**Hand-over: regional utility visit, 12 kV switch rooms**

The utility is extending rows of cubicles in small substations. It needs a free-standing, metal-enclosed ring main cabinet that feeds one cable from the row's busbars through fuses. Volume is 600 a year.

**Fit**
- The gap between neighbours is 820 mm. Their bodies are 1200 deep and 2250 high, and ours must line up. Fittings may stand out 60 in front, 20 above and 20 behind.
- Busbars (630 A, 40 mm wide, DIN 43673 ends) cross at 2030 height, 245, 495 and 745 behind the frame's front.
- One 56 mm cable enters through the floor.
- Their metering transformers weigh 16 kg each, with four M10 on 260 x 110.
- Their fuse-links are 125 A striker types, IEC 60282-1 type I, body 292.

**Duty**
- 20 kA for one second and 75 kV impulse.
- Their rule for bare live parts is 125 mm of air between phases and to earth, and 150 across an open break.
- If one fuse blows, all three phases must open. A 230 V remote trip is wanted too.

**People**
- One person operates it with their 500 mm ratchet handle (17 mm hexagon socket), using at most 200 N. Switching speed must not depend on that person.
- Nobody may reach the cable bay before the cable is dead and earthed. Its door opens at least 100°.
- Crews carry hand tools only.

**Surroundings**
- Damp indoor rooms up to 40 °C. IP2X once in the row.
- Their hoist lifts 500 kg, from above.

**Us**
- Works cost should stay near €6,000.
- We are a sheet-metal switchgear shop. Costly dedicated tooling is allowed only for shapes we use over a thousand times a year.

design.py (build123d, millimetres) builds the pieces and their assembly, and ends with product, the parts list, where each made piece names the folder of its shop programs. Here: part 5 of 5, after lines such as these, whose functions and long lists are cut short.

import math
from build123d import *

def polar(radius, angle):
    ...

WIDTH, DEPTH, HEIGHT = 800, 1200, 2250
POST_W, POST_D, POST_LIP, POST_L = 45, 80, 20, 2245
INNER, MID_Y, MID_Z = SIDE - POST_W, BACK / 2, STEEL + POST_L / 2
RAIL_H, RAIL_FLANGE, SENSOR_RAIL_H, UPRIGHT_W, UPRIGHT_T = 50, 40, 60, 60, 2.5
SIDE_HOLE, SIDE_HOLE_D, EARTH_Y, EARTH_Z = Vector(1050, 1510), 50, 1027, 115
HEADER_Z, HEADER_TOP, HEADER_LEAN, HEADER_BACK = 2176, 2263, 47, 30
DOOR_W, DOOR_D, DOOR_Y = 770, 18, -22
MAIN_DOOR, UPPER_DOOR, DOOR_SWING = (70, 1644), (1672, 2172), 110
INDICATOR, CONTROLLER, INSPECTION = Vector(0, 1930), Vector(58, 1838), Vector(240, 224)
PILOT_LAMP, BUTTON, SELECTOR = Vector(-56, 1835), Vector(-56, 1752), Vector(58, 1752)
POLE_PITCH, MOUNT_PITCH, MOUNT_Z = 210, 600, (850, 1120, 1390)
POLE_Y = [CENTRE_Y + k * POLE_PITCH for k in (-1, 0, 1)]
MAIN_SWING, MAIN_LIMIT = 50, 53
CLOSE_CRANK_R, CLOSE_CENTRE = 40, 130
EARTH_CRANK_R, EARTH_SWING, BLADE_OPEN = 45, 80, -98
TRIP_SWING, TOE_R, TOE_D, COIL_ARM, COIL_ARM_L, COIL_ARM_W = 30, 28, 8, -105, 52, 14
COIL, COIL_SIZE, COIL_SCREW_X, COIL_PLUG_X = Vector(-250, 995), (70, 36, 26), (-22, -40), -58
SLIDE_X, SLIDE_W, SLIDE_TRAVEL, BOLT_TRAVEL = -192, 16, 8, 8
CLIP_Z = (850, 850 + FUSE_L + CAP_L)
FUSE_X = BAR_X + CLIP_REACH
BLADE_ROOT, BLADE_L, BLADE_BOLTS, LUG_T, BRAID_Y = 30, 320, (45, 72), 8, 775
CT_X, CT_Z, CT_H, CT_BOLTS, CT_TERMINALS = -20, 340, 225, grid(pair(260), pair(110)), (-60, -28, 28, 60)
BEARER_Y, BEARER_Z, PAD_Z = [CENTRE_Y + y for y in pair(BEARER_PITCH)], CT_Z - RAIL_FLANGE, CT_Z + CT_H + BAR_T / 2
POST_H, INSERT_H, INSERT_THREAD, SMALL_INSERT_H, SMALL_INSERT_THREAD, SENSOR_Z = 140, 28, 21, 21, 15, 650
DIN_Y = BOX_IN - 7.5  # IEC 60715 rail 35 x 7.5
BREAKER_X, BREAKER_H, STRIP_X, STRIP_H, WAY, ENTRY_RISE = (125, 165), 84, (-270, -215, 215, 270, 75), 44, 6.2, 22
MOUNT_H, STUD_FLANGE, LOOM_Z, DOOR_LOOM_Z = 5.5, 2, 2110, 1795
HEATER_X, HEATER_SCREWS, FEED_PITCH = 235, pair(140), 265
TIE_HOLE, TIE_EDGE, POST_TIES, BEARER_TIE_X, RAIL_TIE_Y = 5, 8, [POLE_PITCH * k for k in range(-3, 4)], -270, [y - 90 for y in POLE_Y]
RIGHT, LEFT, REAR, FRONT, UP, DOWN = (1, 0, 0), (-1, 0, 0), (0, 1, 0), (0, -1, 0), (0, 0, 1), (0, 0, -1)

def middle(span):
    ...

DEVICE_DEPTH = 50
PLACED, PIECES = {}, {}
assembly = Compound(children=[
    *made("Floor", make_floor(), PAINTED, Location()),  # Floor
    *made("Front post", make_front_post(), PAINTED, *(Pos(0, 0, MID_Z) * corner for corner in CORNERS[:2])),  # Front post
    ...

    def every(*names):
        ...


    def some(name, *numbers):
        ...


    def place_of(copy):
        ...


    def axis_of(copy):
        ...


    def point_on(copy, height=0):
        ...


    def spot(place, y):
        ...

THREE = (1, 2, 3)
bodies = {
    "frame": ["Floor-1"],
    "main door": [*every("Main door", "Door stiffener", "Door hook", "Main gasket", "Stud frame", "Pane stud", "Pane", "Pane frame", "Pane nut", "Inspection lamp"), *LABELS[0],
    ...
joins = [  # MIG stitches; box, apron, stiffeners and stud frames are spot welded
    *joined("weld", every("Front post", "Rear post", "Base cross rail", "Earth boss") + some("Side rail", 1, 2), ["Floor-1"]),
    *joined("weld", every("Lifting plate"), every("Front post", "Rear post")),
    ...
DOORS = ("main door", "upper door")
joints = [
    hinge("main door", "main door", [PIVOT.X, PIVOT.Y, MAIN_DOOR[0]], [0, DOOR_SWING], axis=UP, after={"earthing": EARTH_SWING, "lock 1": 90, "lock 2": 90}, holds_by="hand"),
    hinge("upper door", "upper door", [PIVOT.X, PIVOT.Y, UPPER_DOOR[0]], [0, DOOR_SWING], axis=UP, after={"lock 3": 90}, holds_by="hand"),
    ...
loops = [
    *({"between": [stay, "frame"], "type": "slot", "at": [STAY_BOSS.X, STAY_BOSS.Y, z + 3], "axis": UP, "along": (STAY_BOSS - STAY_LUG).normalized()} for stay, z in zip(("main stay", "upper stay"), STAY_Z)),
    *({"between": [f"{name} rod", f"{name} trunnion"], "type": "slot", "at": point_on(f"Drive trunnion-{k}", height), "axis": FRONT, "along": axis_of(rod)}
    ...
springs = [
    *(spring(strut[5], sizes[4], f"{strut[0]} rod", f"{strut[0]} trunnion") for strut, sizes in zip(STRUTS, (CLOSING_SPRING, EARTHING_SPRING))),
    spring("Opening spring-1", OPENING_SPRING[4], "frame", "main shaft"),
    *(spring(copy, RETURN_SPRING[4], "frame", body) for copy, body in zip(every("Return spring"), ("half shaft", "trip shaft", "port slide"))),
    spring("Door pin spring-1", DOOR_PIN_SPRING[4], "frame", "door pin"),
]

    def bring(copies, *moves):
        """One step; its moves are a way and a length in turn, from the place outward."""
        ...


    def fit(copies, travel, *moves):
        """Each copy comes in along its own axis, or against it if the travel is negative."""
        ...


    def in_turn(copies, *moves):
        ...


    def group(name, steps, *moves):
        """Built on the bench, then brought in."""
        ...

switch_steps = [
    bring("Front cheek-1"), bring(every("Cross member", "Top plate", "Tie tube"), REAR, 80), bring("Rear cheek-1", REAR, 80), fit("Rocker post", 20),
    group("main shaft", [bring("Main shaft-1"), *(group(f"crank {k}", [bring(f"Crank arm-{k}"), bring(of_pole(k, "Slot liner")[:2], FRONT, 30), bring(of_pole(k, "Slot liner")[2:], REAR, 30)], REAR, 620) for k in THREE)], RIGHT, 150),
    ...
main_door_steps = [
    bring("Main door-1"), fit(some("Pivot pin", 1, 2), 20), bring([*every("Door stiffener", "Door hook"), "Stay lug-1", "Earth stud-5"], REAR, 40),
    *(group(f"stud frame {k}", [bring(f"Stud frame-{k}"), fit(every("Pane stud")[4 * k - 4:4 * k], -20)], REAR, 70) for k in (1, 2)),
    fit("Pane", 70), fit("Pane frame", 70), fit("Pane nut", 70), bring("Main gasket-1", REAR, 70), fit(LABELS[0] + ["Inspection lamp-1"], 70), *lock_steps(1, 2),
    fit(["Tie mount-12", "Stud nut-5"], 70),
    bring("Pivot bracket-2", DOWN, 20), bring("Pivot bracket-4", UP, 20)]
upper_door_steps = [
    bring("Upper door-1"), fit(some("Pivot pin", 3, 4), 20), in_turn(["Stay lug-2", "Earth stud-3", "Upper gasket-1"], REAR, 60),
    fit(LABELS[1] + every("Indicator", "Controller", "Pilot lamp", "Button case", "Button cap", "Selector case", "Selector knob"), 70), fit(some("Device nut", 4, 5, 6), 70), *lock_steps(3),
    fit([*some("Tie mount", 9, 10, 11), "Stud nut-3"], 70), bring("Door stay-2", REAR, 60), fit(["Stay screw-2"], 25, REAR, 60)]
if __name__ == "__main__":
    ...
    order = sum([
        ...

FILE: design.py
        group("switch", switch_steps, RIGHT, 30, DOWN, 130, FRONT, 900), *(fit(every(name)[k:k + 3], 28, way, 70, LEFT, 120) for name in ("Mount washer", "Mount bolt") for k, way in ((0, REAR), (3, FRONT))), fit("Mount nut", 60),
        bring(every("Current transformer"), UP, 5, RIGHT, 600), fit("Transformer bolt", 110, FRONT, 800), bring(every("Sensor"), LEFT, 10, UP, 90, RIGHT, 260), fit(some("Sensor bolt", *THREE), 80),
        bring(every("Cable bar"), REAR, 100), fit(some("Sensor bolt", 4, 5, 6), 30),
        *(fit([copy for k in (2, 3) for copy in every(name)[k:12:4]], 35) for name in ("Conical washer", "Bar bolt")),
        bring(every("Transformer link"), REAR, 100), *(fit([copy for k in (0, 1) for copy in every(name)[k:12:4]], 35) for name in ("Conical washer", "Bar bolt")),
        bring("Partition plate-1", UP, 150, RIGHT, 820), fit("Partition screw", 30),
        *(group(f"post {k}", [bring(f"Post insulator-{k}"), fit(some("Post insert", 5 + 2 * k, 6 + 2 * k), -40)], DOWN, 20) for k in range(1, 7)),
        fit(every("Post bolt")[:6], 120), bring(every("Dropper"), UP, 40), bring(every("Busbar"), RIGHT, 700), fit(every("Post bolt")[6:], 30, FRONT, 60, RIGHT, 600),
        fit(every("Bar bolt")[12:], 35), *(fit(every(name)[-12:], 30, REAR, 80, UP, 30, RIGHT, 600) for name in ("Conical washer", "Bar nut")),
        in_turn(every("Earth bar", "Earth branch"), UP, 40), bring("Earth riser-1", FRONT, 100), fit("Earth bolt", 40), fit(some("Earth nut", 1, 2), 30, FRONT, 60, LEFT, 150), fit(some("Earth nut", 3, 4), 60),
        group("gland", [bring("Cable grommet-1"), bring("Gland plate-1", REAR, 70), bring("Gland plate-2", FRONT, 70)], UP, 60, RIGHT, 330), bring("Clamp bracket-1", UP, 60, RIGHT, 330), fit("Floor nut", 160, RIGHT, 330),
        in_turn(every("Cable packing", "Cable saddle"), RIGHT, 260), fit(every("Saddle bolt", "Saddle nut"), 30), bring(every("Fuse"), RIGHT, 320),
        bring("Heater-1", UP, 10, FRONT, 220), fit("Heater screw", 60, FRONT, 220),
        group("main door", main_door_steps, RIGHT, 15, FRONT, 100), bring(some("Pivot bracket", 1, 3), FRONT, 60), fit("Bracket screw", 80),
        group("upper door", upper_door_steps, UP, 12, RIGHT, 15, FRONT, 100), bring("Header-1", UP, 100), fit("Header screw", 60),
        bring("Door stay-1", UP, 15, REAR, 100, RIGHT, 300), fit(["Stay screw-1"], 25, REAR, 100, RIGHT, 300),
        bring("Side sheet-1", LEFT, 20), bring("Side sheet-2", RIGHT, 20), fit(every("Side screw", "Side grommet"), 30),
        bring("Roof-1", REAR, 40, UP, 100), bring("Relief flap-1", UP, 30), fit(every("Roof bolt", "Roof screw"), 40), bring("Rear cover-1", REAR, 20), fit("Rear screw", 30), fit("Cover rivet", 30),
    ], [])

    # Supply: 230 V AC, 4 A, by the mains lead through the right side grommet to the top of X5; on each strip, neighbouring ways of one net are bridged.
    # Q1 feeds the controller with its 100 W heater and, through the selector, the inspection lamp; both leave by X3.
    # Q2 feeds the live-line indicator, whose contact frees the magnetic lock, and the rectifier board (220 V DC, 1 A).
    # The auxiliary switch passes DC+ to the pilot lamp and, through the button, to the trip coil; these leave by X1.
    # The sensors reach the indicator by X4. The transformers' 5 A windings end on X2, bridged to earth until meters are wired.

    def local(copy, *place):
        return list((place_of(copy) * Pos(*place)).position)

    def way_on(copy, way):
        return list(Vector(local(copy, *way)) - place_of(copy).position)

    def ferrules(copy, mouth, out, pitch, row=RIGHT):
        """A row of wire entries, in the piece's own coordinates."""
        return {"on": copy, "by": "ferrule", "at": local(copy, *mouth), "out": way_on(copy, out), "row": way_on(copy, row), "pitch": pitch}

    def strip(k, side):
        copy, y = f"Terminal strip-{k}", side * STRIP_H / 2
        return ferrules(copy, (0, y, ENTRY_RISE), (0, side, 0), WAY) | {"pins": {str(way): local(copy, WAY * (way - 3.5), y, ENTRY_RISE) for way in range(1, 7)}}

    def breaker(k, side):
        return ferrules(f"Breaker-{k}", (0, side * BREAKER_H / 2, ENTRY_RISE), (0, side, 0), 18)

    def device(name):
        return ferrules(f"{name}-1", (0, 0, -DEVICE_DEPTH), DOWN, 10)

    def earthed(k, out):
        return {"on": f"Earth stud-{k}", "by": "ring M6", "at": point_on(f"Earth stud-{k}", STUD_FLANGE), "out": out, "row": axis_of(f"Earth stud-{k}")}

    def tie(copy, place, along):
        return {"tie": copy, "at": place, "along": along}

    def mount(k, bundle):
        return tie(f"Tie mount-{k}", point_on(f"Tie mount-{k}", MOUNT_H + bundle / 2), way_on(f"Tie mount-{k}", RIGHT))

    def post_tie(k, height, offset, y=POST_D - POST_LIP + 3):
        """On a post's lip; a negative offset lies inside the post."""
        return tie(f"Front post-{k}", [(2 * k - 3) * (INNER - offset), y, MID_Z + POST_TIES[height]], DOWN)

    def wires(mm2, amps, *rows):
        colours = {"PE": "green-yellow", "N": "blue", "N1": "blue", "N2": "blue", "DC+": "red", "DC-": "white"}
        return [[net, start, end, f"{mm2} mm2 flex {colours.get(net, 'black')}", amps] for net, start, end in map(str.split, rows)]

    def wrapped(*via):
        return {"via": via, "cover": "spiral"}

    def later(copy, **ends):
        """Ends that are connected once this copy is in."""
        return {name: end | {"after": copy} for name, end in ends.items()}

    def bond(name, start, end, *via):
        return {"name": name, "after": "Stud nut-1", "ends": {"a": start, **later("Stay screw-1", b=end)}, "runs": [["a", *via, "b"]], "wires": wires(4, 0, "PE a.1 b.1")}

    def braid(name, bolt, out, length, height, side, angle):
        """Has tube lugs 95-10 and 95-8; the shaft's bolt holds one braid on each side of its two steel lugs."""
        return {"name": name, "after": "Heater screw-1",
                "ends": {"bar": {"on": bolt, "by": "ring M10", "at": point_on(bolt), "out": out, "row": RIGHT},
                         "shaft": {"on": "Braid bolt-1", "by": "ring M8", "mm2": 95, "at": point_on("Braid bolt-1", height), "out": spot(polar(1, angle), 0), "row": side}},
                "runs": [["bar", length, "shaft"]], "wires": wires(95, 0, "PE bar.1 shaft.1")}

    TIE_SPAN = POLE_PITCH + 2
    harnesses = [
        {"name": "Mains lead", "after": "Stud nut-1",  # it comes from the next panel
         "ends": {"mains": {"by": "open", "at": [WIDTH / 2 + 5, SIDE_HOLE.X, SIDE_HOLE.Y], "out": LEFT}, "x5": strip(5, 1)},
         "holds": {f"m{k}": mount(k, 9) for k in range(13, 20)},
         "runs": [["mains", 155, "m19", FEED_PITCH + 2, "m18", FEED_PITCH + 2, "m17", FEED_PITCH + 2, "m16", 280, "m15", 240, point_on("Box grommet-2"), "m14", 162, "m13", 235, "x5"]],
         "cables": [{"kind": "3x1.5 mains cable", "d": 8, "from": "mains", "to": "x5", "cores": [["L", "1", "1", "brown", 4], ["N", "2", "3", "blue", 4], ["PE", "3", "5", "green-yellow", 0]]}]},
        {"name": "Supply", "after": "Stud nut-1",
         "ends": {"x5": strip(5, -1), "q1": breaker(1, -1), "q2": breaker(2, -1), "pe": earthed(1, UP)},
         "holds": {"fork": {"at": [STRIP_X[4], DIN_Y - ENTRY_RISE, 1935], "along": DOWN}},
         "runs": [["x5", 50, "fork", 85, "pe"], ["fork", 70, "q1"], ["fork", 115, "q2"]],
         "wires": wires(1.5, 2, "L x5.1 q1.1", "L x5.2 q2.1", "N x5.3 q1.2", "N x5.4 q2.2", "PE x5.5 pe.1")},
        {"name": "Control", "after": "Stud nut-1",
         "ends": {**{f"x{k}": strip(k, 1) for k in range(1, 6)}, "q1": breaker(1, 1), "q2": breaker(2, 1),
                  "ac": {"board": "Rectifier board-1", "ref": "J1"}, "dc": {"board": "Rectifier board-1", "ref": "J2"},
                  "indicator": device("Indicator"), "controller": device("Controller"), "lamp": device("Pilot lamp"), "button": device("Button case"), "selector": device("Selector case")},
         "holds": {f"m{k}": mount(k, bundle) for k, bundle in {1: 9, 2: 10, 3: 10, 4: 13, 5: 13, 6: 13, 9: 13, 10: 13, 11: 11}.items()},
         "runs": [["x1", 145, "m1", 122, "m2", 162, "m3", 97, "m4", 102, "m5", 125, "m6"], wrapped("m6", 230, "m9", 230, "m10"), ["m10", 128, "m11", 185, "indicator"],
                  ["m1", 105, "x2"], ["m1", 190, "ac"], ["m2", 195, "dc"], ["m3", 100, "x5"], ["m4", 115, "q1"], ["m3", 100, "q2"], ["m5", 145, "x3"], ["m4", 120, "x4"],
                  ["m10", 125, "controller"], ["m10", 120, "selector"], ["m11", 115, "lamp"], ["m11", 115, "button"]],
         "wires": wires(1, 1, "L1 q1.1 controller.1", "L1 controller.1 selector.1", "N1 q1.2 x3.3", "N1 x3.4 controller.2", "HEAT controller.3 x3.1", "LIGHT selector.2 x3.2",
                        "L2 q2.1 indicator.1", "L2 q2.1 ac.1", "N2 q2.2 indicator.2", "N2 q2.2 ac.2", "N2 ac.2 x1.6", "LOCK indicator.3 x1.5",
                        "DC+ dc.1 x1.1", "CLOSED x1.2 lamp.1", "CLOSED lamp.1 button.1", "TRIP button.2 x1.3", "DC- dc.2 x1.4", "DC- dc.2 lamp.2",
                        *(f"S{k} x4.{k} indicator.{k + 3}" for k in THREE), "PE x5.6 x3.5", "PE x3.6 x4.4", "PE x4.5 indicator.7", "PE x4.6 x2.6")},

        {"name": "Switch and transformers", "after": "Stud nut-1",
         "ends": {"x1": strip(1, -1), "x2": strip(2, -1),
                  **later("Mount nut-1", lock=ferrules("Magnetic lock-1", (0, 0, -40), DOWN, 8), auxiliary=ferrules("Auxiliary switch-1", (0, 48, 12), REAR, 8),
                          coil=ferrules("Trip coil-1", (COIL_PLUG_X, 10, 14), REAR, 7)),
                  **later("Transformer bolt-1", **{f"ct{k}": ferrules(f"Current transformer-{k}", (-145, 0, 42), LEFT, 14, REAR) for k in THREE})},
         "holds": {"m7": mount(7, 14), "top": post_tie(1, 5, 8), **{f"p{k}": post_tie(1, k, -9.5) for k in range(5)},
                   "bearer": tie("Bearer-1", [BEARER_TIE_X, BEARER_Y[0], BEARER_Z + 7], RIGHT),
                   **{f"r{k}": tie("Transformer rail-1", [CT_X + CT_BOLTS[0].X - RAIL_H / 2 - 7, y, BEARER_Z + 4], REAR) for k, y in enumerate(RAIL_TIE_Y, 1)}},
         "runs": [wrapped("m7", 280, point_on("Box grommet-1"), "top", 218, [-346, 48, 1480], [-362, 48, 1420], "p4", TIE_SPAN, "p3", TIE_SPAN, "p2", TIE_SPAN, "p1", TIE_SPAN, "p0",
                          275, [-358, 46, 420], [-325, 70, 350], "bearer", 125, "r1", TIE_SPAN, "r2", TIE_SPAN, "r3"),
                  wrapped("x1", 182, "m7"), wrapped("x2", 205, "m7"), ["top", 205, "lock"], ["p4", 220, [-345, 40, 1305], [-270, 32, 1310], "auxiliary"], ["p3", 140, [-345, 40, 1080], "coil"],
                  *([f"r{k}", 145, f"ct{k}"] for k in THREE)],
         "wires": wires(1, 1, "DC+ x1.1 auxiliary.1", "CLOSED x1.2 auxiliary.2", "TRIP x1.3 coil.1", "DC- x1.4 coil.2", "LOCK x1.5 lock.1", "N2 x1.6 lock.2")
         + wires(2.5, 5, *(row for k in THREE for row in (f"I{k} x2.{k} ct{k}.1", f"PE x2.{k + 3} ct{k}.2")))},
        {"name": "Cable bay", "after": "Heater screw-1",
         "ends": {"x3": strip(3, -1), "x4": strip(4, -1), "heater": ferrules("Heater-1", (30, -23, 11), FRONT, 7), "lamp": ferrules("Inspection lamp-1", (30, 0, -DEVICE_DEPTH), DOWN, 8),
                  **{f"s{k}": ferrules(f"Sensor-{k}", (0, 34, 7), REAR, 8) for k in THREE}},
         "holds": {"m8": mount(8, 12), **{f"p{k}": post_tie(2, k, 6.5 if k else 4) for k in range(6)}, "hinge": post_tie(2, 0, 4, POST_LIP - 3), "m12": mount(12, 7),
                   **{f"r{k}": tie("Sensor rail-1", [INNER + 19, y, SENSOR_Z + SENSOR_RAIL_H / 2 + 5], REAR) for k, y in enumerate(RAIL_TIE_Y, 1)}},
         "runs": [wrapped("m8", 280, point_on("Box grommet-3"), "p5", TIE_SPAN, "p4", TIE_SPAN, "p3", TIE_SPAN, "p2", TIE_SPAN, "p1", TIE_SPAN, "p0"), ["p0", 245, "heater"],
                  wrapped("x3", 205, "m8"), wrapped("x4", 182, "m8"), wrapped("p1", 220, "hinge", 240, "m12"), ["m12", 135, "lamp"],
                  wrapped("p1", 185, [335, 85, 670], [345, 125, 700], "r1", TIE_SPAN, "r2", TIE_SPAN, "r3"), *([f"r{k}", 110, f"s{k}"] for k in THREE)],
         "wires": wires(1, 1, "HEAT x3.1 heater.1", "N1 x3.3 heater.2", "PE x3.5 heater.3", "LIGHT x3.2 lamp.1", "N1 x3.4 lamp.2")
         + wires(1, 0, *(row for k in THREE for row in (f"S{k} x4.{k} s{k}.1", f"PE x4.{k + 3} s{k}.2")))},
        bond("Upper door bond", earthed(2, UP), earthed(3, RIGHT), 185),
        bond("Main door bond", earthed(4, DOWN), earthed(5, UP), 315, [215, 50, 1500]),
        braid("Earthing braid", "Earth bolt-4", UP, 340, 0, FRONT, BLADE_OPEN - 105),
        braid("Second earthing braid", "Earth bolt-3", (0, 0.6, 0.8), 450, -2 * LUG_T, REAR, BLADE_OPEN - 75),  # leans rearward, clear of the first
    ]

    product = {
        "name": "HXGN17-12 ring main panel, fused incomer", "yearly": 600,
        "pieces": PIECES, "bodies": bodies, "joins": joins, "joints": joints, "loops": loops, "springs": springs, "order": order, "harnesses": harnesses,
        "stops": [
            {"joint": "main door", "at": DOOR_SWING, "between": ["Door stay-1", "Stay boss-1"]}, {"joint": "upper door", "at": DOOR_SWING, "between": ["Door stay-2", "Stay boss-2"]},
            {"joint": "main", "at": 0, "between": ["Opening lever-1", "Buffer-1"]}, {"joint": "main", "at": MAIN_LIMIT, "between": ["Main lever-1", "Overtravel pin-1"]},
            {"joint": "earthing", "at": 0, "between": ["Earthing crank-1", "Stop pin-1"]}, {"joint": "earthing", "at": EARTH_SWING, "between": ["Earthing crank-1", "Stop pin-2"]},
            *({"joint": "trip", "at": end, "between": ["Trip stop-1", "Front plate-1"]} for end in (0, TRIP_SWING)),
            *({"joint": "port slide", "at": end, "between": ["Port slide-1", "Slide post-1"]} for end in (0, SLIDE_TRAVEL)),
        ],
        "followers": [
            {"joint": "main", "between": ["Main lever-1", "Roller-1", "Half shaft-1"], "toward": -1},
            {"joint": "latch", "between": ["Latch lever-1", "Hold off cam-1", "Coil lever-1"], "toward": 1},
            *({"joint": f"tube {k}", "between": [f"Drive pin-{2 * k}", f"Slot liner-{4 * k}"], "toward": -1} for k in THREE),
            {"joint": "trip plunger", "between": ["Trip plunger-1", "Coil lever-1"], "toward": 1},
            {"joint": "auxiliary plunger", "between": ["Auxiliary plunger-1", "Main disc-1"], "toward": -1},
            {"joint": "interlock bar", "between": ["Interlock bar-1", "Earthing disc-1"], "toward": -1},
            {"joint": "door pin", "between": ["Door pin-1", "Main door-1", "Door sector-1"], "toward": 1},
        ],
        "drives": [{"joint": "trip plunger", "by": ["Trip coil-1", "Trip plunger-1"], "rated": 80, "peak": 80, "speed": 600, "brake": False}],
        "show": [
            {"move": {"closing": CLOSE_CENTRE}, "seconds": 0.8}, {"move": {"closing": 360}, "seconds": 0.8, "steady": True},
            {"move": {"trip": TRIP_SWING, "button": 4}, "seconds": 0.4}, {"move": {"trip": 0, "button": 0}, "seconds": 0.3},
            {"move": {"lock bolt": BOLT_TRAVEL, "selector": 90}, "seconds": 0.3}, {"move": {"port slide": SLIDE_TRAVEL}, "seconds": 0.3}, {"move": {"earthing": EARTH_SWING}, "seconds": 0.8},
            {"move": {f"lock {k}": 90 for k in THREE}, "seconds": 0.4}, {"move": {leaf: DOOR_SWING for leaf in DOORS}, "seconds": 2},
        ],
        "spec": {
            "size": [WIDTH, DEPTH + HEADER_LEAN, HEADER_TOP], "grams": 420000,
            "volts": 12000, "amps": 125, "hz": 50, "ka": 20, "bil_kv": 75, "watts_lost": 350, "ip": "IP2X", "hot": {"Heater-1": 90},
            "swap": {"pull": RIGHT, "grip": "Fuse-1", "release": "main door", "live": False, "tools": False},
            "mates": [["Fuse-1", "HV fuse 292"], ["Fuse clip-1", "HV clips 292", [FUSE_X, POLE_Y[0], middle(CLIP_Z)], UP],
                      ["Busbar-1", "bar end 40"], ["Cable bar-1", "bar end 40"], ["Earth bar-1", "bar end 40"], ["Upper holder-1", "stud M12"],
                      ["DIN rail-1", "DIN rail"], ["Breaker-1", "DIN foot"], ["Pilot lamp-1", "22 mm device"], ["Controller-1", "meter 48"],
                      ["Upper door-1", "22 mm hole", spot(BUTTON, DOOR_Y), FRONT], ["Upper door-1", "cutout 48", spot(CONTROLLER, DOOR_Y), FRONT]],
        },
    }
